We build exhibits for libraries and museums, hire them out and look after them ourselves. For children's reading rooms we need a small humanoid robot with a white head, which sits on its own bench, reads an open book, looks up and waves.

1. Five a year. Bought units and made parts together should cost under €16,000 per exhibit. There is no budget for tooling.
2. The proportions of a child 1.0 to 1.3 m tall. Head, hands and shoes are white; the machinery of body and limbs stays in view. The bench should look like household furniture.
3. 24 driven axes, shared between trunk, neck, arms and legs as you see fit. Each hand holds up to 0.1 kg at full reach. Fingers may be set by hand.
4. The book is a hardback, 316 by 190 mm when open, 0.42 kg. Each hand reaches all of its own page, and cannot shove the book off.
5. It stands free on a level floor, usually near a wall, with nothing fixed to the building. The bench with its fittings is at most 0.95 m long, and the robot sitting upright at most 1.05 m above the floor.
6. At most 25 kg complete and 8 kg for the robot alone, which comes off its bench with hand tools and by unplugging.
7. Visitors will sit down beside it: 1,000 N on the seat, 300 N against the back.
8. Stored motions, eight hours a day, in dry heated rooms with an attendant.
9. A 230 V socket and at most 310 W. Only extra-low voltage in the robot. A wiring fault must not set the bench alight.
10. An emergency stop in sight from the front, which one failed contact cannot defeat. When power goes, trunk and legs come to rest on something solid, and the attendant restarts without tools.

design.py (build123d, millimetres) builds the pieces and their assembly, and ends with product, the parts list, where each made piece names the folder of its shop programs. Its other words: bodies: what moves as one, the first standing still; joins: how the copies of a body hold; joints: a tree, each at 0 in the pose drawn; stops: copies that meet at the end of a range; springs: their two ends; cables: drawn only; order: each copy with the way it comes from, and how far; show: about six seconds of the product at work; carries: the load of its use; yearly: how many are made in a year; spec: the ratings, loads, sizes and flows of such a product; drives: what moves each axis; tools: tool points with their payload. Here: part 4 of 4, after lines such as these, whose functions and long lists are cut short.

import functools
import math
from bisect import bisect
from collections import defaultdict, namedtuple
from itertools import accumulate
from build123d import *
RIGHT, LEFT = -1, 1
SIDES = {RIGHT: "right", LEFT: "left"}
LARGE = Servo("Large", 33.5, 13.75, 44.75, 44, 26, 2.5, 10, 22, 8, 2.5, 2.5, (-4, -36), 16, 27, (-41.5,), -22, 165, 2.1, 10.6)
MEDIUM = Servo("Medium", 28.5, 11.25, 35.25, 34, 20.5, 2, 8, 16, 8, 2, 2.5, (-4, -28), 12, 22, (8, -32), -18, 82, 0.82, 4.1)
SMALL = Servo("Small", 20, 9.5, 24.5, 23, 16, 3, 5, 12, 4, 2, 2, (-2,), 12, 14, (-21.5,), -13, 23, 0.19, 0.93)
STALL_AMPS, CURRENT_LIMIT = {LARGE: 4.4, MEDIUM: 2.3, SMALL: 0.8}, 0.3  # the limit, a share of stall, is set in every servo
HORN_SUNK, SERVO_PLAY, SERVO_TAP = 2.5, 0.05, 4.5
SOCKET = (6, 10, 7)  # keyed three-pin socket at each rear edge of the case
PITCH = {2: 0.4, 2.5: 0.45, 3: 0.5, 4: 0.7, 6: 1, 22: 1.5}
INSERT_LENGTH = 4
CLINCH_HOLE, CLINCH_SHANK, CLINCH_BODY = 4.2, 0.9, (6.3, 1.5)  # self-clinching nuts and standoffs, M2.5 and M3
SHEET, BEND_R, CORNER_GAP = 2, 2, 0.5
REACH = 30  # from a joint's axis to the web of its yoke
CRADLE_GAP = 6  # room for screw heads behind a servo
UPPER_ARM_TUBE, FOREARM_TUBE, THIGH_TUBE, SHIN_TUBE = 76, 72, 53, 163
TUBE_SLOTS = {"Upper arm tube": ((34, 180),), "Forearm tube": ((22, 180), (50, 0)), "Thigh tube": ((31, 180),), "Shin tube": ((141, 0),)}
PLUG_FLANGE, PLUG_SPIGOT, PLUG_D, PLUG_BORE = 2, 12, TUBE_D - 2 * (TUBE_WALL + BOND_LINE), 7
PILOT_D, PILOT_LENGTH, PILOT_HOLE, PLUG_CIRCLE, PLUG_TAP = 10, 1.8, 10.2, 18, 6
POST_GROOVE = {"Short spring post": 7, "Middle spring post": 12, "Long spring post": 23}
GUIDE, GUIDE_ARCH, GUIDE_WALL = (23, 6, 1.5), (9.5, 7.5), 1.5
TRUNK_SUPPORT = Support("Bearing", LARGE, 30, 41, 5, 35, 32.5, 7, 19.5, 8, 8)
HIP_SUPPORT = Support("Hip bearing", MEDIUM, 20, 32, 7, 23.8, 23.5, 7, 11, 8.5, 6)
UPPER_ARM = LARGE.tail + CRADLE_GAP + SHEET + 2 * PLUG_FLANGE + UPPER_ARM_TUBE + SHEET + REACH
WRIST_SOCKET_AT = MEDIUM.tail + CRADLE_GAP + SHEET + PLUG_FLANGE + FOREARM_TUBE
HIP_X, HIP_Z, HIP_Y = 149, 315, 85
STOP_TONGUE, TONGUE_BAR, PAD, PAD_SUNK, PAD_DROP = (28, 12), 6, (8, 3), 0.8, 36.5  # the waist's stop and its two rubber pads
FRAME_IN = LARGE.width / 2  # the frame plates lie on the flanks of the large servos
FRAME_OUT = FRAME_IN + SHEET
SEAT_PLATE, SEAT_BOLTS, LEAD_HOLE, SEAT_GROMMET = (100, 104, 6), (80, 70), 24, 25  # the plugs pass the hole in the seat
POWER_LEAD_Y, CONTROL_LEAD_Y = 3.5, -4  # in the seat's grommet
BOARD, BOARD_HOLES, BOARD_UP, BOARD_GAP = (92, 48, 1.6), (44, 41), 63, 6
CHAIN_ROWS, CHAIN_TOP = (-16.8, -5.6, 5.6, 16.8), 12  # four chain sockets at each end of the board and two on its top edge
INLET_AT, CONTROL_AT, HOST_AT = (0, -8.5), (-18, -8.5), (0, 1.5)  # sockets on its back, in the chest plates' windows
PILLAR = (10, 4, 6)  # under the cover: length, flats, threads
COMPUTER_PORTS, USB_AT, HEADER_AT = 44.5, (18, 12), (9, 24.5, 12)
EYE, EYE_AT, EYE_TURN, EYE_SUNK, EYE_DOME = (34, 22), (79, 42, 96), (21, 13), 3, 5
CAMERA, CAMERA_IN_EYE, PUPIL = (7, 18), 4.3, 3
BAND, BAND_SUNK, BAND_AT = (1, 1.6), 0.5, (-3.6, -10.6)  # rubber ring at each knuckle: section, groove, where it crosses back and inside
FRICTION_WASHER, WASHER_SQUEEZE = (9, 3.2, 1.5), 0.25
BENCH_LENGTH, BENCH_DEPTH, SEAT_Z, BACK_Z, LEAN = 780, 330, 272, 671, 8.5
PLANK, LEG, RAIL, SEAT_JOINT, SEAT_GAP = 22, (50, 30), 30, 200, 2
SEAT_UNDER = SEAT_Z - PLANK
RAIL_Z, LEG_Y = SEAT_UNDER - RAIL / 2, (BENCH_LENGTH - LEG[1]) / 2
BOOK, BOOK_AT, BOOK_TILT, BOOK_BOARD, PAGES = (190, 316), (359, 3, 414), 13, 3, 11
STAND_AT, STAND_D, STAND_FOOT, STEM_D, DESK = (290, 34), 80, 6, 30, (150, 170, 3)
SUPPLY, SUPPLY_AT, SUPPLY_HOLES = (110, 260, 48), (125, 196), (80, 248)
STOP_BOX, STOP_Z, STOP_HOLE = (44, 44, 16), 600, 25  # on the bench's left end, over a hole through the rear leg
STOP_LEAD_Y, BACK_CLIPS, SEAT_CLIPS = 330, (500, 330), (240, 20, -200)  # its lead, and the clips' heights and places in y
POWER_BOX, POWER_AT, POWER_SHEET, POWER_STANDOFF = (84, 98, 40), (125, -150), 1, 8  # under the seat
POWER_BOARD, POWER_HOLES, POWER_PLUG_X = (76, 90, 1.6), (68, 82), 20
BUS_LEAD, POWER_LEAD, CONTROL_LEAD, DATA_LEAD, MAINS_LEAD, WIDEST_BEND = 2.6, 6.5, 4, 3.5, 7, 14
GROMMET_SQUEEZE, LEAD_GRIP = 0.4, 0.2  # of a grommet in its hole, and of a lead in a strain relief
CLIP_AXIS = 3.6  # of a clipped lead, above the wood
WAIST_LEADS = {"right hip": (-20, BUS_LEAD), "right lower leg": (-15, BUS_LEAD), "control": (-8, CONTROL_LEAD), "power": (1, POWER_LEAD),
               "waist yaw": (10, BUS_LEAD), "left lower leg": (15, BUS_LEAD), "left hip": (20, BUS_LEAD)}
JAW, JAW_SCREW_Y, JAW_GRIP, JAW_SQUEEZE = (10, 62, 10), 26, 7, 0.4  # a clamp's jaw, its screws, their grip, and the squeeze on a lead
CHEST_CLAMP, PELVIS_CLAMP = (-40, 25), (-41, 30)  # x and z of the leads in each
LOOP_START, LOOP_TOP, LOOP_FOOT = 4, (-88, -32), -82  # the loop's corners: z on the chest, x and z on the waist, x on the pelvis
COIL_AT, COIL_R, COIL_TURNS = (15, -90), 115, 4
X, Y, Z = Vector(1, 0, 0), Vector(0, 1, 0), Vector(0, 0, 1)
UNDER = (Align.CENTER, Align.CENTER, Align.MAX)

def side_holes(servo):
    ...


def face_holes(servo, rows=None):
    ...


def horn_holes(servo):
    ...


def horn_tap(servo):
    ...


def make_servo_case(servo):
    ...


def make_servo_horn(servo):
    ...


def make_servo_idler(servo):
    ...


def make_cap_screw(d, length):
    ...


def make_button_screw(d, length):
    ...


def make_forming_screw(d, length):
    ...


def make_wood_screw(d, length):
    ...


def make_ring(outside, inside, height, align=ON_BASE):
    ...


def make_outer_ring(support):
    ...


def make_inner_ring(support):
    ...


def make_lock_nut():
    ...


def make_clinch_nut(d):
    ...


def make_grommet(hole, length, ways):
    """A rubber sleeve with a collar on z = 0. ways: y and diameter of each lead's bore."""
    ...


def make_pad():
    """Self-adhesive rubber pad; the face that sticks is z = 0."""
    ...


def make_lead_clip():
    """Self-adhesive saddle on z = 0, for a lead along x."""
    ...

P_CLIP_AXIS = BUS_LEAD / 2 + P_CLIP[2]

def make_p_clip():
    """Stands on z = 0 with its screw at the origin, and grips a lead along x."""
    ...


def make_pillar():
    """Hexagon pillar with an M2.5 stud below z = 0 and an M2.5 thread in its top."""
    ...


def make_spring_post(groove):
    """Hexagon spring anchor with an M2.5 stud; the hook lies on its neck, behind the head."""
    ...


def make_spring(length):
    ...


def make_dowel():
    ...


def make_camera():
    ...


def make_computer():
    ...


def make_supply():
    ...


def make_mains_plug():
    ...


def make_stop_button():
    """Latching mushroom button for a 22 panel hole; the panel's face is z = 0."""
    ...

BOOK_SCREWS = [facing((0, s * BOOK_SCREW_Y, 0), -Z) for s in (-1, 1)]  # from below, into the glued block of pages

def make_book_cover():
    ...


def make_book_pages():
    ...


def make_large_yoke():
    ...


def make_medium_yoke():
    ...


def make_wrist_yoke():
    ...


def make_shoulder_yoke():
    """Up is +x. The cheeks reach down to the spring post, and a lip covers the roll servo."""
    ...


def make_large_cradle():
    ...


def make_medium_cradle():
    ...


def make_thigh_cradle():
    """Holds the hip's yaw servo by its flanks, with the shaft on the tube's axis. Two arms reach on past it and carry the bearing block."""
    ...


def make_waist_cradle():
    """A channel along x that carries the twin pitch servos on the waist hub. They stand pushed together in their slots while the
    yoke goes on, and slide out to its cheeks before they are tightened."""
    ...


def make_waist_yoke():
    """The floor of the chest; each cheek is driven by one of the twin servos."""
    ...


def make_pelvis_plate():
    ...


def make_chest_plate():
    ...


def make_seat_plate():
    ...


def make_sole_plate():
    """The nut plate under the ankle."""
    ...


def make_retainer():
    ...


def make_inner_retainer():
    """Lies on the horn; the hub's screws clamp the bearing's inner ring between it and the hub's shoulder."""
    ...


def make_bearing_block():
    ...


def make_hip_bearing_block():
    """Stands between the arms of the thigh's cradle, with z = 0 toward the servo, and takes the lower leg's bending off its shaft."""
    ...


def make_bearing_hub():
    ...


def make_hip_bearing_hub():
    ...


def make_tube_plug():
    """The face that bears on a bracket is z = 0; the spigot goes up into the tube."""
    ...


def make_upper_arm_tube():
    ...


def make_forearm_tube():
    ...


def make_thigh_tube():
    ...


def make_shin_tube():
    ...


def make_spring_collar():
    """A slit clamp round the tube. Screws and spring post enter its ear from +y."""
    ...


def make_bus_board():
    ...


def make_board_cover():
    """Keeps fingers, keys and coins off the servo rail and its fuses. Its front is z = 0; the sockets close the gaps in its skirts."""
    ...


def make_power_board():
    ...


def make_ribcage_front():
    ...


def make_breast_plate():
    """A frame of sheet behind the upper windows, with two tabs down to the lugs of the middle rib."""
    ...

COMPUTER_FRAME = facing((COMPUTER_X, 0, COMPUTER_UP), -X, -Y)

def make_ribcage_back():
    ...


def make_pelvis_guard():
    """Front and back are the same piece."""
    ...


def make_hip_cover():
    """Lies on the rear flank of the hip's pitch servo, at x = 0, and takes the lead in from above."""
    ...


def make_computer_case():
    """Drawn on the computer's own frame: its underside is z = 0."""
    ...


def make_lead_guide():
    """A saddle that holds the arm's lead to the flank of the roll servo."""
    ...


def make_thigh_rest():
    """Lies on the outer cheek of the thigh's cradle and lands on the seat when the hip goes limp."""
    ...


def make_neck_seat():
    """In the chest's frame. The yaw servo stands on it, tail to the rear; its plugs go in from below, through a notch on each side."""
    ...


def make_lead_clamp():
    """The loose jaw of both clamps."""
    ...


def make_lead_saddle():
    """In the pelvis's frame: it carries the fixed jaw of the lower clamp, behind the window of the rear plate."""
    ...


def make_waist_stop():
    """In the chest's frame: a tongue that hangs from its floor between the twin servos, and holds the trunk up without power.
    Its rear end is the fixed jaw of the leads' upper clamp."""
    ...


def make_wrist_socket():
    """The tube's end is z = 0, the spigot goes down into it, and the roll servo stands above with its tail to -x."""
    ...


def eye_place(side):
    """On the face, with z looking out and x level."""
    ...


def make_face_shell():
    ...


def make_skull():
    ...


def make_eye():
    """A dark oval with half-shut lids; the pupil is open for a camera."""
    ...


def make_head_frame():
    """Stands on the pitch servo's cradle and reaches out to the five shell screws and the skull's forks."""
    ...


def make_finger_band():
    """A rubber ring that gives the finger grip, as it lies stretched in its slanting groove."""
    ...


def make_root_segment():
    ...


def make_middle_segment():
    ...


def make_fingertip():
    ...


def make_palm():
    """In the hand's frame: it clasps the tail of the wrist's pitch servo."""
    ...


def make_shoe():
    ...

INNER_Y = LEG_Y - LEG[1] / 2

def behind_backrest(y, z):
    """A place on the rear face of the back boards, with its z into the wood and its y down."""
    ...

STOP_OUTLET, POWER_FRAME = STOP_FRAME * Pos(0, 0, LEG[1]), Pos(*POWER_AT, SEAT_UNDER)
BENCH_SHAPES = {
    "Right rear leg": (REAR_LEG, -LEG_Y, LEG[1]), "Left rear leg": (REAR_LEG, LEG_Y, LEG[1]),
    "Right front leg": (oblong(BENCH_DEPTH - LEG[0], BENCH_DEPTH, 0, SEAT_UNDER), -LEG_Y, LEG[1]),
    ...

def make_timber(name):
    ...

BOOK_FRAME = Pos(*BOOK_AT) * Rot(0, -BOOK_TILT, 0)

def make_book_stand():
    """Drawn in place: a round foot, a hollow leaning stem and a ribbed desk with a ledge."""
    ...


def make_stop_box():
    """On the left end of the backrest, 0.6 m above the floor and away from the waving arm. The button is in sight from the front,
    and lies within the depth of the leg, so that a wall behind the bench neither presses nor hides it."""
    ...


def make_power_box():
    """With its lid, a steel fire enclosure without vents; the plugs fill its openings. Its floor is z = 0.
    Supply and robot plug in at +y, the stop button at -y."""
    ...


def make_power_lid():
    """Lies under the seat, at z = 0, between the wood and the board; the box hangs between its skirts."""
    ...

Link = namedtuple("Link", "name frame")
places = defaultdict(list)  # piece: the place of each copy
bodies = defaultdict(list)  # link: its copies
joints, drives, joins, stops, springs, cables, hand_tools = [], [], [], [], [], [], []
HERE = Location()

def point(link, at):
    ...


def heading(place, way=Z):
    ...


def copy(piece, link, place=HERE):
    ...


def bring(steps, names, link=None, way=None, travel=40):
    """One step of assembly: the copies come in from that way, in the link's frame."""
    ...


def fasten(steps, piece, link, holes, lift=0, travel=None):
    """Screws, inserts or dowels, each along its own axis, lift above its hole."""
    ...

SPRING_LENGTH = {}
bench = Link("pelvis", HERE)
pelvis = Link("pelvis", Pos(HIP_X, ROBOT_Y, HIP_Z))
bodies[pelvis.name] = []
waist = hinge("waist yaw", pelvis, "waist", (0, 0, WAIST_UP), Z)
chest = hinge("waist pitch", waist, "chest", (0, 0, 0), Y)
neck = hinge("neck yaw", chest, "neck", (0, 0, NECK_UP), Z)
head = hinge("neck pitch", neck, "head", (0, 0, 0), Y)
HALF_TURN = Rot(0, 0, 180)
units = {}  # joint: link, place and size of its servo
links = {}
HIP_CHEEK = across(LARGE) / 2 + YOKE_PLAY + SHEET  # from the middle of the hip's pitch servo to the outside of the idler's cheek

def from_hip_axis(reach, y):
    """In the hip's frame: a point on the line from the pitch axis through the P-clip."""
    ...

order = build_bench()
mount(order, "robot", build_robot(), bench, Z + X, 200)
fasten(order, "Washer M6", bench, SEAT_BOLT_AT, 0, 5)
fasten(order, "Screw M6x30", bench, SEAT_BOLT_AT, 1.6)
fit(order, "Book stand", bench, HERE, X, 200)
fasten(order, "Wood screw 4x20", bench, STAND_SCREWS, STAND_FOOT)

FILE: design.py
book = [copy("Book cover", bench, BOOK_FRAME), copy("Book pages", bench, BOOK_FRAME * Pos(0, 0, BOOK_BOARD))]
bring(order, book, Link(bench.name, BOOK_FRAME), X, 200)
fasten(order, "Forming screw 2.9x13", bench, [BOOK_FRAME * hole for hole in BOOK_SCREWS], DESK[2])


# ================================================================ leads
def via(link, *points):
    return [(link, Vector(at)) for at in points]


def plug(joint, way, back=False, run=12):
    """From the servo's socket that lies that way, straight out of the flank or the back."""
    link, place, size = units[joint]
    hand = math.copysign(1, Vector(heading(place, X)).dot(way))
    seat = Vector(hand * (size.width - SOCKET[0]) / 2, size.socket_y, (SOCKET[2] - size.depth) / 2)
    return via(link, *((place * Pos(at)).position for at in (seat, seat + (-Z if back else hand * X) * run)))


def lead(d, start, course, end):
    """Straight runs from one plug to the other, with the widest bends that they leave room for."""
    corners = start + course + end[::-1]
    spots = [Vector(point(*corner)) for corner in corners]
    ways = [(b - a).normalized() for a, b in zip(spots, spots[1:])]
    turns = [0, *(math.tan(math.radians(a.get_angle(b)) / 2) + 1e-6 for a, b in zip(ways, ways[1:])), 0]
    room = [(b - a).length / (p + q) for a, b, p, q in zip(spots, spots[1:], turns, turns[1:])]
    through = [(corners[0][0], spots[0], ways[0])]
    for k in range(1, len(spots) - 1):
        reach = turns[k] * min(room[k - 1], room[k], WIDEST_BEND * d)
        through += [(corners[k][0], spots[k] - ways[k - 1] * reach, ways[k - 1]), (corners[k][0], spots[k] + ways[k] * reach, ways[k])]
    through.append((corners[-1][0], spots[-1], ways[-1]))
    through = through[:1] + [b for a, b in zip(through, through[1:]) if (b[1] - a[1]).length > 0.5]
    cables.append({"d": d, "finish": "black rubber", "through": [[link.name, [round(v, 2) for v in at], [round(v, 3) for v in way]] for link, at, way in through]})


PLUG_X = FRAME_OUT + BOARD_GAP + BOARD[2] + 2


def chain_plug(side, row, out):
    """One of the four sockets at each end of the bus board, counted from below."""
    return via(chest, *((PLUG_X, side * y, BOARD_UP + CHAIN_ROWS[row]) for y in (BOARD[0] / 2 - 4, out)))


def top_plug(side, up):
    return via(chest, *((PLUG_X, side * CHAIN_TOP, z) for z in (BOARD_UP + BOARD[1] / 2 - 4, up)))


def back_plug(at, *further):
    """Straight back from the bus board, into the windows of the chest plates."""
    return via(chest, *((x, at[0], BOARD_UP + at[1]) for x in (FRAME_OUT + BOARD_GAP - 4, 0, *further)))


def across_waist(name, above, ahead):
    """From a height in the chest down through its clamp, round the loop, and through the clamp on the pelvis as far ahead as given."""
    y, half = WAIST_LEADS[name][0], JAW[0] / 2
    (top_x, top_z), (low_x, low_z) = CHEST_CLAMP, PELVIS_CLAMP
    return (via(chest, *((top_x, y, z) for z in (above, top_z + half, top_z - half, LOOP_START))) + via(waist, (LOOP_TOP[0], y, LOOP_TOP[1]))
            + via(pelvis, *((x, y, low_z) for x in (LOOP_FOOT, low_x - half, max(low_x + half, ahead - 3.2 * POWER_LEAD), ahead))))


def wire_leg(s):
    name, out = SIDES[s], s * Y
    hip, thigh, knee, shin = (links[f"{name} {part}"] for part in ("hip", "thigh", "knee block", "shin"))
    thigh_slot, shin_slot = (-REACH - SHEET - PLUG_FLANGE - TUBE_SLOTS[tube][0][0] for tube in ("Thigh tube", "Shin tube"))
    # Hip chain
    lead(BUS_LEAD, chain_plug(s, 0, 64), via(chest, (-40, s * 62, 46)) + across_waist(f"{name} hip", 46, -26) + via(pelvis, (-26, s * 46, 50), (-29, s * 75, 50)),
         plug(f"{name} hip pitch", -X, run=15))
    lead(BUS_LEAD, plug(f"{name} hip pitch", X, run=11), via(pelvis, (26, s * 64, 58)), plug(f"{name} hip roll", Z, True, 42))
    # Lower leg chain: it twists on the hip's pitch axis and keeps its length; a bight past the roll servo's tail pays out as the hip rolls
    beside = -s * (HIP_CHEEK + P_CLIP_AXIS)
    lead(BUS_LEAD, chain_plug(s, 1, 64), via(chest, (-42, s * 61, 57)) + across_waist(f"{name} lower leg", 57, 0) + via(pelvis, (0, s * 15, 0), (0, s * 26, 0))
         + via(hip, *(from_hip_axis(reach, beside) for reach in (0, 8, REACH)), (14, -s * 29, -50), (8, -s * 31, -90), (2, -s * 12, -90))
         + via(thigh, (0, -s * 26, -22), (0, 0, -21.5), (0, 0, -REACH), (0, 0, thigh_slot + 13), (-24, s * 2, thigh_slot - 12), (-22, s * 27, -87)),
         plug(f"{name} hip yaw", out, run=15))
    lead(BUS_LEAD, plug(f"{name} hip yaw", -out, run=18), via(thigh, (-2, -s * 38, -135)), plug(f"{name} knee", -X, True, 19))
    lead(BUS_LEAD, plug(f"{name} knee", X, run=12), via(knee, (24, -s * 10, -22))
         + via(shin, (22, -s * 5, -20), (0, 0, -21), (0, 0, shin_slot + 13), (21, -s * 2, shin_slot - 11)),
         plug(f"{name} ankle", X, run=12))


def wire_arm(s):
    name, out = SIDES[s], s * Y
    upper, fore, wrist = (links[f"{name} {part}"] for part in ("upper arm", "forearm", "wrist"))
    arm_slot = -(LARGE.tail + CRADLE_GAP + SHEET + PLUG_FLANGE) - TUBE_SLOTS["Upper arm tube"][0][0]
    guided = LARGE.width / 2 + GUIDE_ARCH[1] / 2
    way_in, way_out = (FOREARM_TUBE - WRIST_SOCKET_AT - z for z, _ in TUBE_SLOTS["Forearm tube"])
    lead(BUS_LEAD, chain_plug(s, 3, 64), via(chest, (-43, s * 64, 80), (-43, s * 66, 114), (-42, s * 98, 142))
         + via(upper, (-18, -s * 4, 27), *((0, s * guided, z) for z in (24, 10, -9)), (-2, s * 26, -25)), plug(f"{name} shoulder roll", out, run=14))
    # The loops in the crook of the elbow and beside the wrist pay out as these joints turn
    lead(BUS_LEAD, plug(f"{name} shoulder roll", -out, run=11),
         via(upper, (-24, -s * 22, -50), (-38, 0, arm_slot + 22), (0, 0, arm_slot - 12), (0, 0, 21 - UPPER_ARM),
             (22, s * 7, 23 - UPPER_ARM), (19, s * 7, 41 - UPPER_ARM), (21, -s * 13, 41 - UPPER_ARM)), plug(f"{name} elbow", X, run=5))
    lead(BUS_LEAD, plug(f"{name} elbow", -X, run=14), via(fore, (-27, 0, way_in + 16), (4, 0, way_in - 16), (17, 0, way_out - 5), (10, s * 20, -112)),
         plug(f"{name} wrist roll", out, run=15))
    lead(BUS_LEAD, plug(f"{name} wrist roll", -out, run=12), via(fore, (-13, -s * 19, -110), (10, -s * 20, -110)) + via(wrist, (-27, 2, 18)),
         plug(f"{name} wrist pitch", -X, run=15))


def wire_trunk():
    # Waist pitch and waist yaw chains, down behind the servos; the link between the twin pitch servos runs in front
    lead(BUS_LEAD, chain_plug(RIGHT, 2, 64), via(chest, (-35, -61, 69), (-35, -38, 62), (-36, -37, 14)) + via(waist, (-34, -22, -4)), plug("right waist pitch", -X, run=20))
    lead(BUS_LEAD, plug("right waist pitch", X, run=20), [], plug("left waist pitch", X, run=20))
    lead(BUS_LEAD, chain_plug(LEFT, 2, 64), via(chest, (-40, 61, 69)) + across_waist("waist yaw", 69, 10), plug("waist yaw", X, True, 19))

    # Shoulder pitch chain
    lead(BUS_LEAD, top_plug(RIGHT, 91), [], plug("right shoulder pitch", X, run=15))
    lead(BUS_LEAD, plug("right shoulder pitch", -X, run=20), [], plug("left shoulder pitch", -X, run=20))

    # Neck chain; both plugs of the yaw servo go in from below
    lead(BUS_LEAD, top_plug(LEFT, 108), [], plug("neck yaw", Y, True, 25.5))
    lead(BUS_LEAD, plug("neck yaw", -Y, True, 17), via(chest, (-44, -14, 117), (-46, -8, 168), (-82, -8, 172), (-72, -4, 212)), plug("neck pitch", -X, run=22))

    # Computer: supply and serial lead from the board, and the camera's lead
    def computer_plug(at, run):
        return via(chest, *((COMPUTER_FRAME * Pos(Vector(at) + way)).position for way in (0 * run, run)))

    lead(DATA_LEAD, back_plug(HOST_AT, -FRAME_IN, -48), via(chest, (-50, 6, 170)), computer_plug(HEADER_AT, 40 * Y))
    lens = eye_place(RIGHT) * Pos(0, 0, CAMERA_IN_EYE - EYE_SUNK - CAMERA[1])
    lead(DATA_LEAD, via(head, lens.position, (lens * Pos(0, 0, -48)).position), via(head, (-56, -18, 124), (-56, -24, 62), (-24, -26, 46), (-26, -26, 16)) + via(chest, (-62, -33, 204), (-90, -46, 165)),
         computer_plug((COMPUTER_PORTS, *USB_AT), 18 * X))

    # Supply, stop button and the robot's two leads all plug into the power box; the last go up through the seat and the pelvis to the lower clamp
    def gland(way, run):
        return via(bench, *((SUPPLY_AT[0], SUPPLY_AT[1] + way * (SUPPLY[1] / 2 - 2 + out), SEAT_UNDER - SUPPLY[2] / 2) for out in (0, run)))

    def power_plug(x, way, high, run):
        return via(bench, *((POWER_FRAME * Pos(x, way * (POWER_BOARD[1] / 2 + out), POWER_STANDOFF - POWER_BOX[2] + POWER_BOARD[2] + high)).position for out in (-4, run)))

    under = SEAT_UNDER - SUPPLY[2] / 2 - HIP_Z
    lead(POWER_LEAD, gland(-1, 40), [], power_plug(-POWER_PLUG_X, 1, 4, 50))
    lead(POWER_LEAD, back_plug(INLET_AT), across_waist("power", BOARD_UP + INLET_AT[1], 0) + via(pelvis, *((0, POWER_LEAD_Y, z) for z in (-20, under + 25, under))),
         power_plug(POWER_PLUG_X, 1, 4, 40))
    lead(CONTROL_LEAD, back_plug(CONTROL_AT), across_waist("control", BOARD_UP + CONTROL_AT[1], 0) + via(pelvis, *((0, CONTROL_LEAD_Y, z) for z in (-20, under + 25, under + 8))),
         power_plug(0, 1, 2, 40))
    block = via(bench, *((STOP_OUTLET * Pos(0, 0, out)).position for out in (-12, 3, INNER_Y - STOP_LEAD_Y)))
    clipped = via(bench, *((behind_backrest(STOP_LEAD_Y, z) * Pos(0, 0, -CLIP_AXIS)).position for z in (BACK_CLIPS[0] + 40, SEAT_Z + 14)))
    edge = via(bench, *((LEG[0] - CLIP_AXIS, y, SEAT_Z - PLANK / 2) for y in (STOP_LEAD_Y, SEAT_CLIPS[0], SEAT_CLIPS[-1] - 10, SEAT_CLIPS[-1] - 50)))
    lead(CONTROL_LEAD, block, clipped + edge + via(bench, (LEG[0] - 5, -280, RAIL_Z - 8), (POWER_AT[0], -280, RAIL_Z - 8)), power_plug(0, -1, 3, 40))

    # The mains cord lies coiled on the floor
    floor, (x, y) = MAINS_LEAD / 2, COIL_AT
    coil = [(x + (COIL_R - k) * math.cos(k * math.pi / 4), y - (COIL_R - k) * math.sin(k * math.pi / 4), floor) for k in range(8 * COIL_TURNS + 1)]
    pins = Pos(x - 40, y - 45, 18) * HALF_TURN
    bring(order, [copy("Mains plug", bench, pins)], bench, Z)
    lead(MAINS_LEAD, gland(1, 24), via(bench, (SUPPLY_AT[0], 340, 120), (SUPPLY_AT[0], 300, floor), (x + COIL_R, y + 160, floor), *coil),
         via(bench, *((pins * Pos(-back, 0, 0)).position for back in (50, 95))))


for side in SIDES:
    wire_leg(side)
    wire_arm(side)
wire_trunk()


def copies(name, piece):
    return [Part(piece.wrapped.Moved(place.wrapped)) for place in places[name]]


if __name__ == "__main__":
    assembly = Compound(children=[
        *copies("Large servo", make_servo_case(LARGE)),  # Large servo
        *copies("Large horn", make_servo_horn(LARGE)),  # Large horn
        *copies("Large idler", make_servo_idler(LARGE)),  # Large idler
        *copies("Medium servo", make_servo_case(MEDIUM)),  # Medium servo
        *copies("Medium horn", make_servo_horn(MEDIUM)),  # Medium horn
        *copies("Medium idler", make_servo_idler(MEDIUM)),  # Medium idler
        *copies("Small servo", make_servo_case(SMALL)),  # Small servo
        *copies("Small horn", make_servo_horn(SMALL)),  # Small horn
        *copies("Small idler", make_servo_idler(SMALL)),  # Small idler
        *copies("Face", make_face_shell()),  # Face
        *copies("Skull", make_skull()),  # Skull
        *copies("Eye", make_eye()),  # Eye
        *copies("Head frame", make_head_frame()),  # Head frame
        *copies("Camera", make_camera()),  # Camera
        *copies("Neck seat", make_neck_seat()),  # Neck seat
        *copies("Ribcage front", make_ribcage_front()),  # Ribcage front
        *copies("Ribcage back", make_ribcage_back()),  # Ribcage back
        *copies("Chest plate", make_chest_plate()),  # Chest plate
        *copies("Bus board", make_bus_board()),  # Bus board
        *copies("Board cover", make_board_cover()),  # Board cover
        *copies("Pillar", make_pillar()),  # Pillar
        *copies("Breast plate", make_breast_plate()),  # Breast plate
        *copies("Power board", make_power_board()),  # Power board
        *copies("Computer", make_computer()),  # Computer
        *copies("Computer case", make_computer_case()),  # Computer case
        *copies("Waist yoke", make_waist_yoke()),  # Waist yoke
        *copies("Waist cradle", make_waist_cradle()),  # Waist cradle
        *copies("Waist stop", make_waist_stop()),  # Waist stop
        *copies("Stop pad", make_pad()),  # Stop pad
        *copies("Pelvis plate", make_pelvis_plate()),  # Pelvis plate
        *copies("Pelvis guard", make_pelvis_guard()),  # Pelvis guard
        *copies("Hip cover", make_hip_cover()),  # Hip cover
        *copies("Lead guide", make_lead_guide()),  # Lead guide
        *copies("Lead saddle", make_lead_saddle()),  # Lead saddle
        *copies("Lead clamp", make_lead_clamp()),  # Lead clamp
        *copies("P-clip", make_p_clip()),  # P-clip
        *copies("Thigh rest", make_thigh_rest()),  # Thigh rest
        *copies("Seat plate", make_seat_plate()),  # Seat plate
        *copies("Bearing block", make_bearing_block()),  # Bearing block
        *copies("Retainer", make_retainer()),  # Retainer
        *copies("Inner retainer", make_inner_retainer()),  # Inner retainer
        *copies("Bearing hub", make_bearing_hub()),  # Bearing hub
        *copies("Hip bearing block", make_hip_bearing_block()),  # Hip bearing block
        *copies("Hip bearing hub", make_hip_bearing_hub()),  # Hip bearing hub
        *copies("Shoulder yoke", make_shoulder_yoke()),  # Shoulder yoke
        *copies("Large yoke", make_large_yoke()),  # Large yoke
        *copies("Medium yoke", make_medium_yoke()),  # Medium yoke
        *copies("Wrist yoke", make_wrist_yoke()),  # Wrist yoke
        *copies("Large cradle", make_large_cradle()),  # Large cradle
        *copies("Medium cradle", make_medium_cradle()),  # Medium cradle
        *copies("Thigh cradle", make_thigh_cradle()),  # Thigh cradle
        *copies("Wrist socket", make_wrist_socket()),  # Wrist socket
        *copies("Upper arm tube", make_upper_arm_tube()),  # Upper arm tube
        *copies("Forearm tube", make_forearm_tube()),  # Forearm tube
        *copies("Thigh tube", make_thigh_tube()),  # Thigh tube
        *copies("Shin tube", make_shin_tube()),  # Shin tube
        *copies("Tube plug", make_tube_plug()),  # Tube plug
        *copies("Spring collar", make_spring_collar()),  # Spring collar
        *copies("Palm", make_palm()),  # Palm
        *copies("Root segment", make_root_segment()),  # Root segment
        *copies("Middle segment", make_middle_segment()),  # Middle segment
        *copies("Fingertip", make_fingertip()),  # Fingertip
        *copies("Finger band", make_finger_band()),  # Finger band
        *copies("Shoe", make_shoe()),  # Shoe
        *copies("Sole plate", make_sole_plate()),  # Sole plate
        *copies("Book stand", make_book_stand()),  # Book stand
        *copies("Book cover", make_book_cover()),  # Book cover
        *copies("Book pages", make_book_pages()),  # Book pages
        *copies("Supply", make_supply()),  # Supply
        *copies("Power box", make_power_box()),  # Power box
        *copies("Power lid", make_power_lid()),  # Power lid
        *copies("Lead clip", make_lead_clip()),  # Lead clip
        *copies("Stop box", make_stop_box()),  # Stop box
        *copies("Stop button", make_stop_button()),  # Stop button
        *copies("Dowel", make_dowel()),  # Dowel
        *copies("Button nut", make_ring(29, 22, 5)),  # Button nut
        *copies("Bearing outer ring", make_outer_ring(TRUNK_SUPPORT)),  # Bearing outer ring
        *copies("Bearing inner ring", make_inner_ring(TRUNK_SUPPORT)),  # Bearing inner ring
        *copies("Hip bearing outer ring", make_outer_ring(HIP_SUPPORT)),  # Hip bearing outer ring
        *copies("Hip bearing inner ring", make_inner_ring(HIP_SUPPORT)),  # Hip bearing inner ring
        *copies("Short spring post", make_spring_post(POST_GROOVE["Short spring post"])),  # Short spring post
        *copies("Middle spring post", make_spring_post(POST_GROOVE["Middle spring post"])),  # Middle spring post
        *copies("Long spring post", make_spring_post(POST_GROOVE["Long spring post"])),  # Long spring post
        *copies("Right shoulder spring", make_spring(SPRING_LENGTH["Right shoulder spring"])),  # Right shoulder spring
        *copies("Right knee spring", make_spring(SPRING_LENGTH["Right knee spring"])),  # Right knee spring
        *copies("Left shoulder spring", make_spring(SPRING_LENGTH["Left shoulder spring"])),  # Left shoulder spring
        *copies("Left knee spring", make_spring(SPRING_LENGTH["Left knee spring"])),  # Left knee spring
        *copies("Right rear leg", make_timber("Right rear leg")),  # Right rear leg
        *copies("Left rear leg", make_timber("Left rear leg")),  # Left rear leg
        *copies("Right front leg", make_timber("Right front leg")),  # Right front leg
        *copies("Left front leg", make_timber("Left front leg")),  # Left front leg
        *copies("Side rail", make_timber("Side rail")),  # Side rail
        *copies("Long rail", make_timber("Long rail")),  # Long rail
        *copies("Top rail", make_timber("Top rail")),  # Top rail
        *copies("Runner", make_timber("Runner")),  # Runner
        *copies("Back board", make_timber("Back board")),  # Back board
        *copies("Front seat board", make_timber("Front seat board")),  # Front seat board
        *copies("Rear seat board", make_timber("Rear seat board")),  # Rear seat board
        *copies("Button screw M3x16", make_button_screw(3, 16)),  # Button screw M3x16
        *copies("Button screw M3x6", make_button_screw(3, 6)),  # Button screw M3x6
        *copies("Button screw M3x8", make_button_screw(3, 8)),  # Button screw M3x8
        *copies("Forming screw 2.9x9.5", make_forming_screw(2.9, 9.5)),  # Forming screw 2.9x9.5
        *copies("Forming screw 2.9x13", make_forming_screw(2.9, 13)),  # Forming screw 2.9x13
        *copies("Forming screw 4.2x16", make_forming_screw(4.2, 16)),  # Forming screw 4.2x16
        *copies("Insert M2.5x4", make_ring(3.5, 2.5, INSERT_LENGTH, UNDER)),  # Insert M2.5x4
        *copies("Insert M3x4", make_ring(4, 3, INSERT_LENGTH, UNDER)),  # Insert M3x4
        *copies("Screw M2.5x10", make_cap_screw(2.5, 10)),  # Screw M2.5x10
        *copies("Screw M2.5x12", make_cap_screw(2.5, 12)),  # Screw M2.5x12
        *copies("Screw M2.5x25", make_cap_screw(2.5, 25)),  # Screw M2.5x25
        *copies("Screw M2.5x30", make_cap_screw(2.5, 30)),  # Screw M2.5x30
        *copies("Screw M2.5x35", make_cap_screw(2.5, 35)),  # Screw M2.5x35
        *copies("Screw M2.5x4", make_cap_screw(2.5, 4)),  # Screw M2.5x4
        *copies("Screw M2.5x5", make_cap_screw(2.5, 5)),  # Screw M2.5x5
        *copies("Screw M2.5x6", make_cap_screw(2.5, 6)),  # Screw M2.5x6
        *copies("Screw M2.5x8", make_cap_screw(2.5, 8)),  # Screw M2.5x8
        *copies("Screw M2x12", make_cap_screw(2, 12)),  # Screw M2x12
        *copies("Screw M2x14", make_cap_screw(2, 14)),  # Screw M2x14
        *copies("Screw M2x5", make_cap_screw(2, 5)),  # Screw M2x5
        *copies("Screw M2x6", make_cap_screw(2, 6)),  # Screw M2x6
        *copies("Screw M3x12", make_cap_screw(3, 12)),  # Screw M3x12
        *copies("Screw M3x6", make_cap_screw(3, 6)),  # Screw M3x6
        *copies("Screw M6x30", make_cap_screw(6, 30)),  # Screw M6x30
        *copies("Wood screw 4x20", make_wood_screw(4, 20)),  # Wood screw 4x20
        *copies("Lock nut M2", make_lock_nut()),  # Lock nut M2
        *copies("Friction washer", make_ring(*FRICTION_WASHER)),  # Friction washer
        *copies("Clinch nut M2.5", make_clinch_nut(2.5)),  # Clinch nut M2.5
        *copies("Clinch nut M3", make_clinch_nut(3)),  # Clinch nut M3
        *copies("Standoff M2.5x8", make_ring(CLINCH_HOLE, 2.5, SHEET + BOARD_GAP)),  # Standoff M2.5x8
        *copies("Standoff M3x8", make_ring(CLINCH_HOLE, 3, POWER_STANDOFF)),  # Standoff M3x8
        *copies("Limb grommet", make_grommet(PLUG_BORE, PILOT_LENGTH + PLUG_FLANGE + PLUG_SPIGOT, [(0, PLUG_BORE - 1.6)])),  # Limb grommet
        *copies("Seat grommet", make_grommet(SEAT_GROMMET, SEAT_PLATE[2] - 0.5, [(POWER_LEAD_Y, POWER_LEAD - LEAD_GRIP), (CONTROL_LEAD_Y, CONTROL_LEAD - LEAD_GRIP)])),  # Seat grommet
        *copies("Box grommet", make_grommet(STOP_HOLE, 6, [(0, CONTROL_LEAD - LEAD_GRIP)])),  # Box grommet
        *copies("Washer M6", make_ring(12, 6.4, 1.6)),  # Washer M6
        *copies("Mains plug", make_mains_plug()),  # Mains plug
    ])


def made(material, finish, *names):
    return {name: {"folder": name.lower().replace(" ", "_"), "material": material, "finish": finish} for name in names}


def tapped(holes, d, depth, male=False):
    return [{"male": male, "d": d, "pitch": PITCH[d], "from": [round(v, 3) for v in h.position],
             "to": [round(v, 3) for v in (h * Pos(0, 0, -depth)).position]} for h in holes]


def servo_pieces(size, case, ratio):
    unit = (f"bus servo {size.width:g} x {size.nose + size.tail:g} x {size.depth:g}, 12 V, {ratio}:1, "
            f"{size.stall} N m and {STALL_AMPS[size]} A at stall, 12-bit magnetic encoder")
    horn = {"bought": unit, "material": "aluminium 6061-T6", "finish": "aluminium", "grams": round(0.03 * size.grams, 1),
            "threads": tapped(horn_holes(size), size.horn_screw, horn_tap(size))}
    return {f"{size.name} servo": {"bought": unit, "material": case, "finish": "#1b1c20 paint", "grams": round(0.97 * size.grams, 1),
                                   "threads": tapped(side_holes(size) + face_holes(size), size.case_screw, SERVO_TAP)},
            f"{size.name} horn": horn, f"{size.name} idler": horn}


BLACK_METAL, BLACK_NYLON, WHITE, MAHOGANY = "#26282d anodised aluminium", "#2b2d32 plastic", "#e9e7e2 plastic", "mahogany"
STANDARDS = {"Screw ": "ISO4762 ", "Button screw ": "ISO7380 ", "Forming screw ": "TAPPING ", "Wood screw ": "WOOD ", "Insert ": "INSERT ", "Washer ": "ISO7089 ",
             "Lock nut ": "ISO10511 ", "Clinch nut ": "CLINCH ", "Standoff ": "STANDOFF "}
BEARING, HIP_BEARING = "slim crossed-roller bearing, 30 x 41 x 5", "ball bearing 6804-2RS, 20 x 32 x 7"
BOOK_NAME = "hardback picture book, open"
STOP_NAME = "latching emergency stop button 22 mm, 2 NC with positive opening, 24 V 3 A"
pieces = {
    **servo_pieces(LARGE, "aluminium A380", 272),
    **servo_pieces(MEDIUM, "aluminium A380", 353),
    **servo_pieces(SMALL, "PA6-GF30", 288),
    **made("PA12", WHITE, "Face", "Skull", "Palm", "Root segment", "Middle segment", "Fingertip", "Shoe"),
    **made("PA12", BLACK_NYLON, "Head frame", "Neck seat", "Ribcage front", "Ribcage back", "Pelvis guard", "Hip cover",
           "Lead guide", "Thigh rest", "Computer case", "Wrist socket", "Book stand", "Waist stop", "Lead saddle", "Lead clamp"),
    **made("PA12", "yellow plastic", "Stop box"),
    **made("resin", "#0c0c0e plastic", "Eye"),
    **made("aluminium 5052-H32", BLACK_METAL, "Chest plate", "Pelvis plate", "Waist yoke", "Waist cradle", "Shoulder yoke", "Large yoke", "Medium yoke", "Wrist yoke",
           "Large cradle", "Medium cradle", "Thigh cradle", "Retainer", "Inner retainer", "Sole plate", "Breast plate"),
    **made("aluminium 6061-T6", BLACK_METAL, "Bearing block", "Bearing hub", "Hip bearing block", "Hip bearing hub", "Tube plug", "Spring collar", *TUBE_SLOTS),
    **made("galvanised steel DX51D", "zinc steel", "Power box", "Power lid"),
    **made("PC V0", "#3a3236 smoked clear", "Board cover"),
    **made("mild steel S235", "black paint", "Seat plate"),
    **made("spring steel", "blackened steel", *SPRING_LENGTH),
    **made("FR4", "red plastic", "Bus board", "Power board"),
    **made("mahogany", MAHOGANY, *BENCH_SHAPES),
    **{name: {"bought": standard + name.removeprefix(kind)} for name in places for kind, standard in STANDARDS.items() if name.startswith(kind)},
    **{name: {"bought": f"spring anchor M2.5, with head, hook at {groove}", "material": "free-cutting steel 11SMnPb30",
              "finish": "blackened steel", "threads": tapped([HERE], 2.5, 5, True)}
       for name, groove in POST_GROOVE.items()},

    "Bearing outer ring": {"bought": BEARING, "material": "bearing steel 100Cr6", "finish": "steel", "grams": 12},
    "Bearing inner ring": {"bought": BEARING, "material": "bearing steel 100Cr6", "finish": "steel", "grams": 9},
    "Hip bearing outer ring": {"bought": HIP_BEARING, "material": "bearing steel 100Cr6", "finish": "steel", "grams": 12},
    "Hip bearing inner ring": {"bought": HIP_BEARING, "material": "bearing steel 100Cr6", "finish": "steel", "grams": 6},
    "Stop pad": {"bought": "FOOT {}x{}".format(*PAD)},
    "Finger band": {"bought": "rubber ring 14 x {} x {}".format(*BAND), "material": "rubber EPDM", "finish": "#46506a rubber"},
    "P-clip": {"bought": f"nylon P-clip for a lead of {BUS_LEAD}, for an M2.5 screw", "material": "PA6", "finish": "black plastic"},
    "Pillar": {"bought": f"hexagon pillar M2.5 x {PILLAR[0]}, male and female", "material": "brass C360", "finish": "steel",
               "threads": tapped([HERE], 2.5, PILLAR[2], True) + tapped([Pos(0, 0, PILLAR[0])], 2.5, PILLAR[2])},
    "Lead clip": {"bought": f"self-adhesive cable clip for a lead of {CONTROL_LEAD}", "material": "PA6", "finish": "black plastic"},
    **{name: {"bought": sold_as, "material": "rubber EPDM", "finish": "black rubber"} for name, sold_as in {
        "Limb grommet": f"rubber sleeve grommet for a hole of {PLUG_BORE}",
        "Seat grommet": f"split strain-relief grommet for a hole of {SEAT_GROMMET}, for leads of {POWER_LEAD} and {CONTROL_LEAD}",
        "Box grommet": f"strain-relief grommet for a hole of {STOP_HOLE}, for a lead of {CONTROL_LEAD}",
        "Friction washer": "rubber washer {} x {} x {}".format(*FRICTION_WASHER)}.items()},
    "Computer": {"bought": "single-board computer 85 x 56, 5 V 2 A", "material": "FR4", "finish": "dark grey plastic", "grams": 46},
    "Camera": {"bought": "USB camera module 7 x 18, 5 V 0.5 W", "material": "stainless steel 304", "finish": "black plastic", "grams": 3},
    "Supply": {"bought": "sealed power supply IP67, 230 V to 12 V 30 A, with fuse and earthed case", "material": "aluminium 6063-T6", "finish": "aluminium", "grams": 2300},
    "Stop button": {"bought": STOP_NAME, "material": "PA6", "finish": "red plastic", "grams": 40, "threads": tapped([HERE], 22, 12, True)},
    "Button nut": {"bought": "panel nut M22 x 1.5", "material": "PA6", "finish": "black plastic", "grams": 2, "threads": tapped([Pos(0, 0, 5)], 22, 5)},
    "Mains plug": {"bought": "moulded mains plug CEE 7/7 with earth, 250 V 16 A", "material": "PVC", "finish": "black plastic", "grams": 45},
    "Dowel": {"bought": "fluted beech dowel 6 x 28", "material": "beech", "finish": "beech"},
    "Book cover": {"bought": BOOK_NAME, "material": "card", "finish": "#1c1e2a paint", "grams": 130},
    "Book pages": {"bought": BOOK_NAME, "material": "card", "finish": "#e4e6f2 paint", "grams": 290},
}
for name in places:
    if name.startswith("Screw M"):
        pieces[name]["finish"] = "blackened steel" if name == "Screw M2x14" else "stainless steel"


def both(joint, angle):
    return {f"{name} {joint}": angle for name in SIDES.values()}


# Every start begins at the angles that the encoders read, and takes the hands round the book, whether they have sunk onto it or past it onto the seat.
# The trunk sits up as the arms swing out sideways; beside the book the forearms rise; then they come in over the page. Joints that a move
# does not name hold still, and a move from further off takes longer, at the working speeds
ARMS_OUT = {"waist pitch": 0, **both("shoulder roll", 30)}
HANDS_UP = {"waist yaw": 0, **both("shoulder pitch", 14), **both("elbow", 8), **both("wrist roll", 0), **both("wrist pitch", 0), **both("hip pitch", 7)}
ARMS_IN = both("shoulder roll", 0)

product = {
    "name": "Reading humanoid on a bench",
    "yearly": 5,
    "pieces": pieces,
    # The bench, with all that is fixed to it, counts to the pelvis, which four bolts hold on the seat
    "bodies": dict(bodies),
    # Screws that go into metal are set with thread locker; those of the finger hinges have lock nuts
    "joins": joins,
    # Ranges are the robot's own, as it moves on its service stand: two plugs and four bolts free it from the bench.
    # On the bench its servos hold the seated ranges, and the stored motions keep clear of book and floor
    "joints": joints,
    # Without power the trunk comes to rest on a pad of its stop, with 1.2 N m as it reads and 2.4 with both arms out;
    # the thighs come down on their rests, and the hands on the book or beside it on the seat
    "stops": stops,
    # Rated is a fifth of the stall torque. Peak is what the current limit gives, so that a forced joint gives way before its yoke bends;
    "drives": drives,
    # The payload is a light thing that is put between fingers set by hand; the fingers have no drive
    "tools": hand_tools,
    "springs": springs,
    # A visitor may sit down beside the robot
    "carries": [{"on": ["Front seat board-1", "Rear seat board-1"], "newtons": 1000}],
    # Rails: 230 V mains to the sealed supply, whose case is earthed by its cord; the robot itself sees only the isolated 12 V.
    # 12 V, 30 A: from the supply to the power board, in a closed steel box under the seat. With every servo at its peak the robot draws 22.4 A, and 1.1 A for logic and coils.
    # Servo rail, 12 V, 22.4 A: blade fuse of 25 A in a holder, two relays of 30 A in series, XT60 plugs of 30 A and a pair of 12 AWG (6.5 across)
    #   to the bus board, behind its cover. There each of ten chains has a fuse of 3 A in a holder, the rating of its plugs and of the servos' sockets. Peak currents:
    #   each hip (pitch, roll) 2.64 A, each lower leg (hip yaw, knee, ankle) 2.07, each arm (shoulder roll, elbow, wrist roll, wrist pitch) 2.49,
    #   both shoulder pitches 2.64, both waist pitch servos 2.64, waist yaw 1.32, neck (yaw, pitch) 1.38.
    #   The leads have three PTFE cores of 22 AWG, the third for the serial bus. Each servo holds its own driver and encoder. There are no brakes or fans.
    # Logic rail, 12 V, 2 A: by a fuse of its own ahead of the main fuse, and a lead of four cores (4 across) that also carries the two enable lines.
    # 5 V, 2 A: from the bus board's regulator to the computer, in one lead with serial, enable and sense lines; the computer feeds the camera by USB.
    # Stop button: each of its two contacts is in series with one relay's coil, one on the plus and one on the minus side, by a lead of four cores
    #   that stays on the bench. The computer senses the servo rail: when it falls, both enables drop until the attendant restarts. Before each start
    #   it closes each relay alone, and goes on only if the rail stays dead, which finds a welded contact. The servos come back with their torque off.
    # The leads that cross the waist are clamped on chest and pelvis, so that no pull reaches a plug. Their loop stays behind the cradle's sweep:
    #   it is 220 long between the clamps, of which full yaw and pitch together need 200.
    "cables": cables,
    # The leads have no steps here: each is threaded with bare contacts as its limb is built, and then gets its plug housings.
    "order": order,
    "show": [
        {"move": ARMS_OUT, "seconds": 0.6},
        {"move": HANDS_UP, "seconds": 0.4},
        {"move": {**ARMS_IN, "neck yaw": 22, "right wrist pitch": 14}, "seconds": 0.6},
        {"move": {"waist yaw": 12, "neck yaw": -14, "right shoulder roll": -8, "right wrist roll": -25, "left wrist roll": -50, "left wrist pitch": -20}, "seconds": 0.8},
        {"move": {"waist yaw": -14, "waist pitch": -5, "neck pitch": -30, "neck yaw": -28, "right shoulder pitch": 78, "right shoulder roll": 16, "right elbow": -10,
                  "right wrist pitch": -35, "left shoulder roll": 10, **both("hip roll", 6),
                  "right knee": -52, "right ankle": 9, "left knee": -10}, "seconds": 1.3},
        {"move": {"right elbow": -62, "right wrist pitch": 20, "right wrist roll": 20, **both("hip yaw", 10),
                  "right knee": -8, "right ankle": -15, "left knee": -56, "left ankle": -20}, "seconds": 0.9},
        {"move": {**dict.fromkeys((joint["joint"] for joint in drives), 0),
                  **both("shoulder pitch", 14), **both("elbow", 8), **both("hip pitch", 3), "left knee": -10}, "seconds": 1.3},
        {"move": {**both("shoulder pitch", 0), **both("elbow", 0), **both("hip pitch", 0), "left knee": 0}, "seconds": 0.5},
    ],
    "spec": {"grams": 4900 + 14700, "volts": 230, "watts": 310},
}
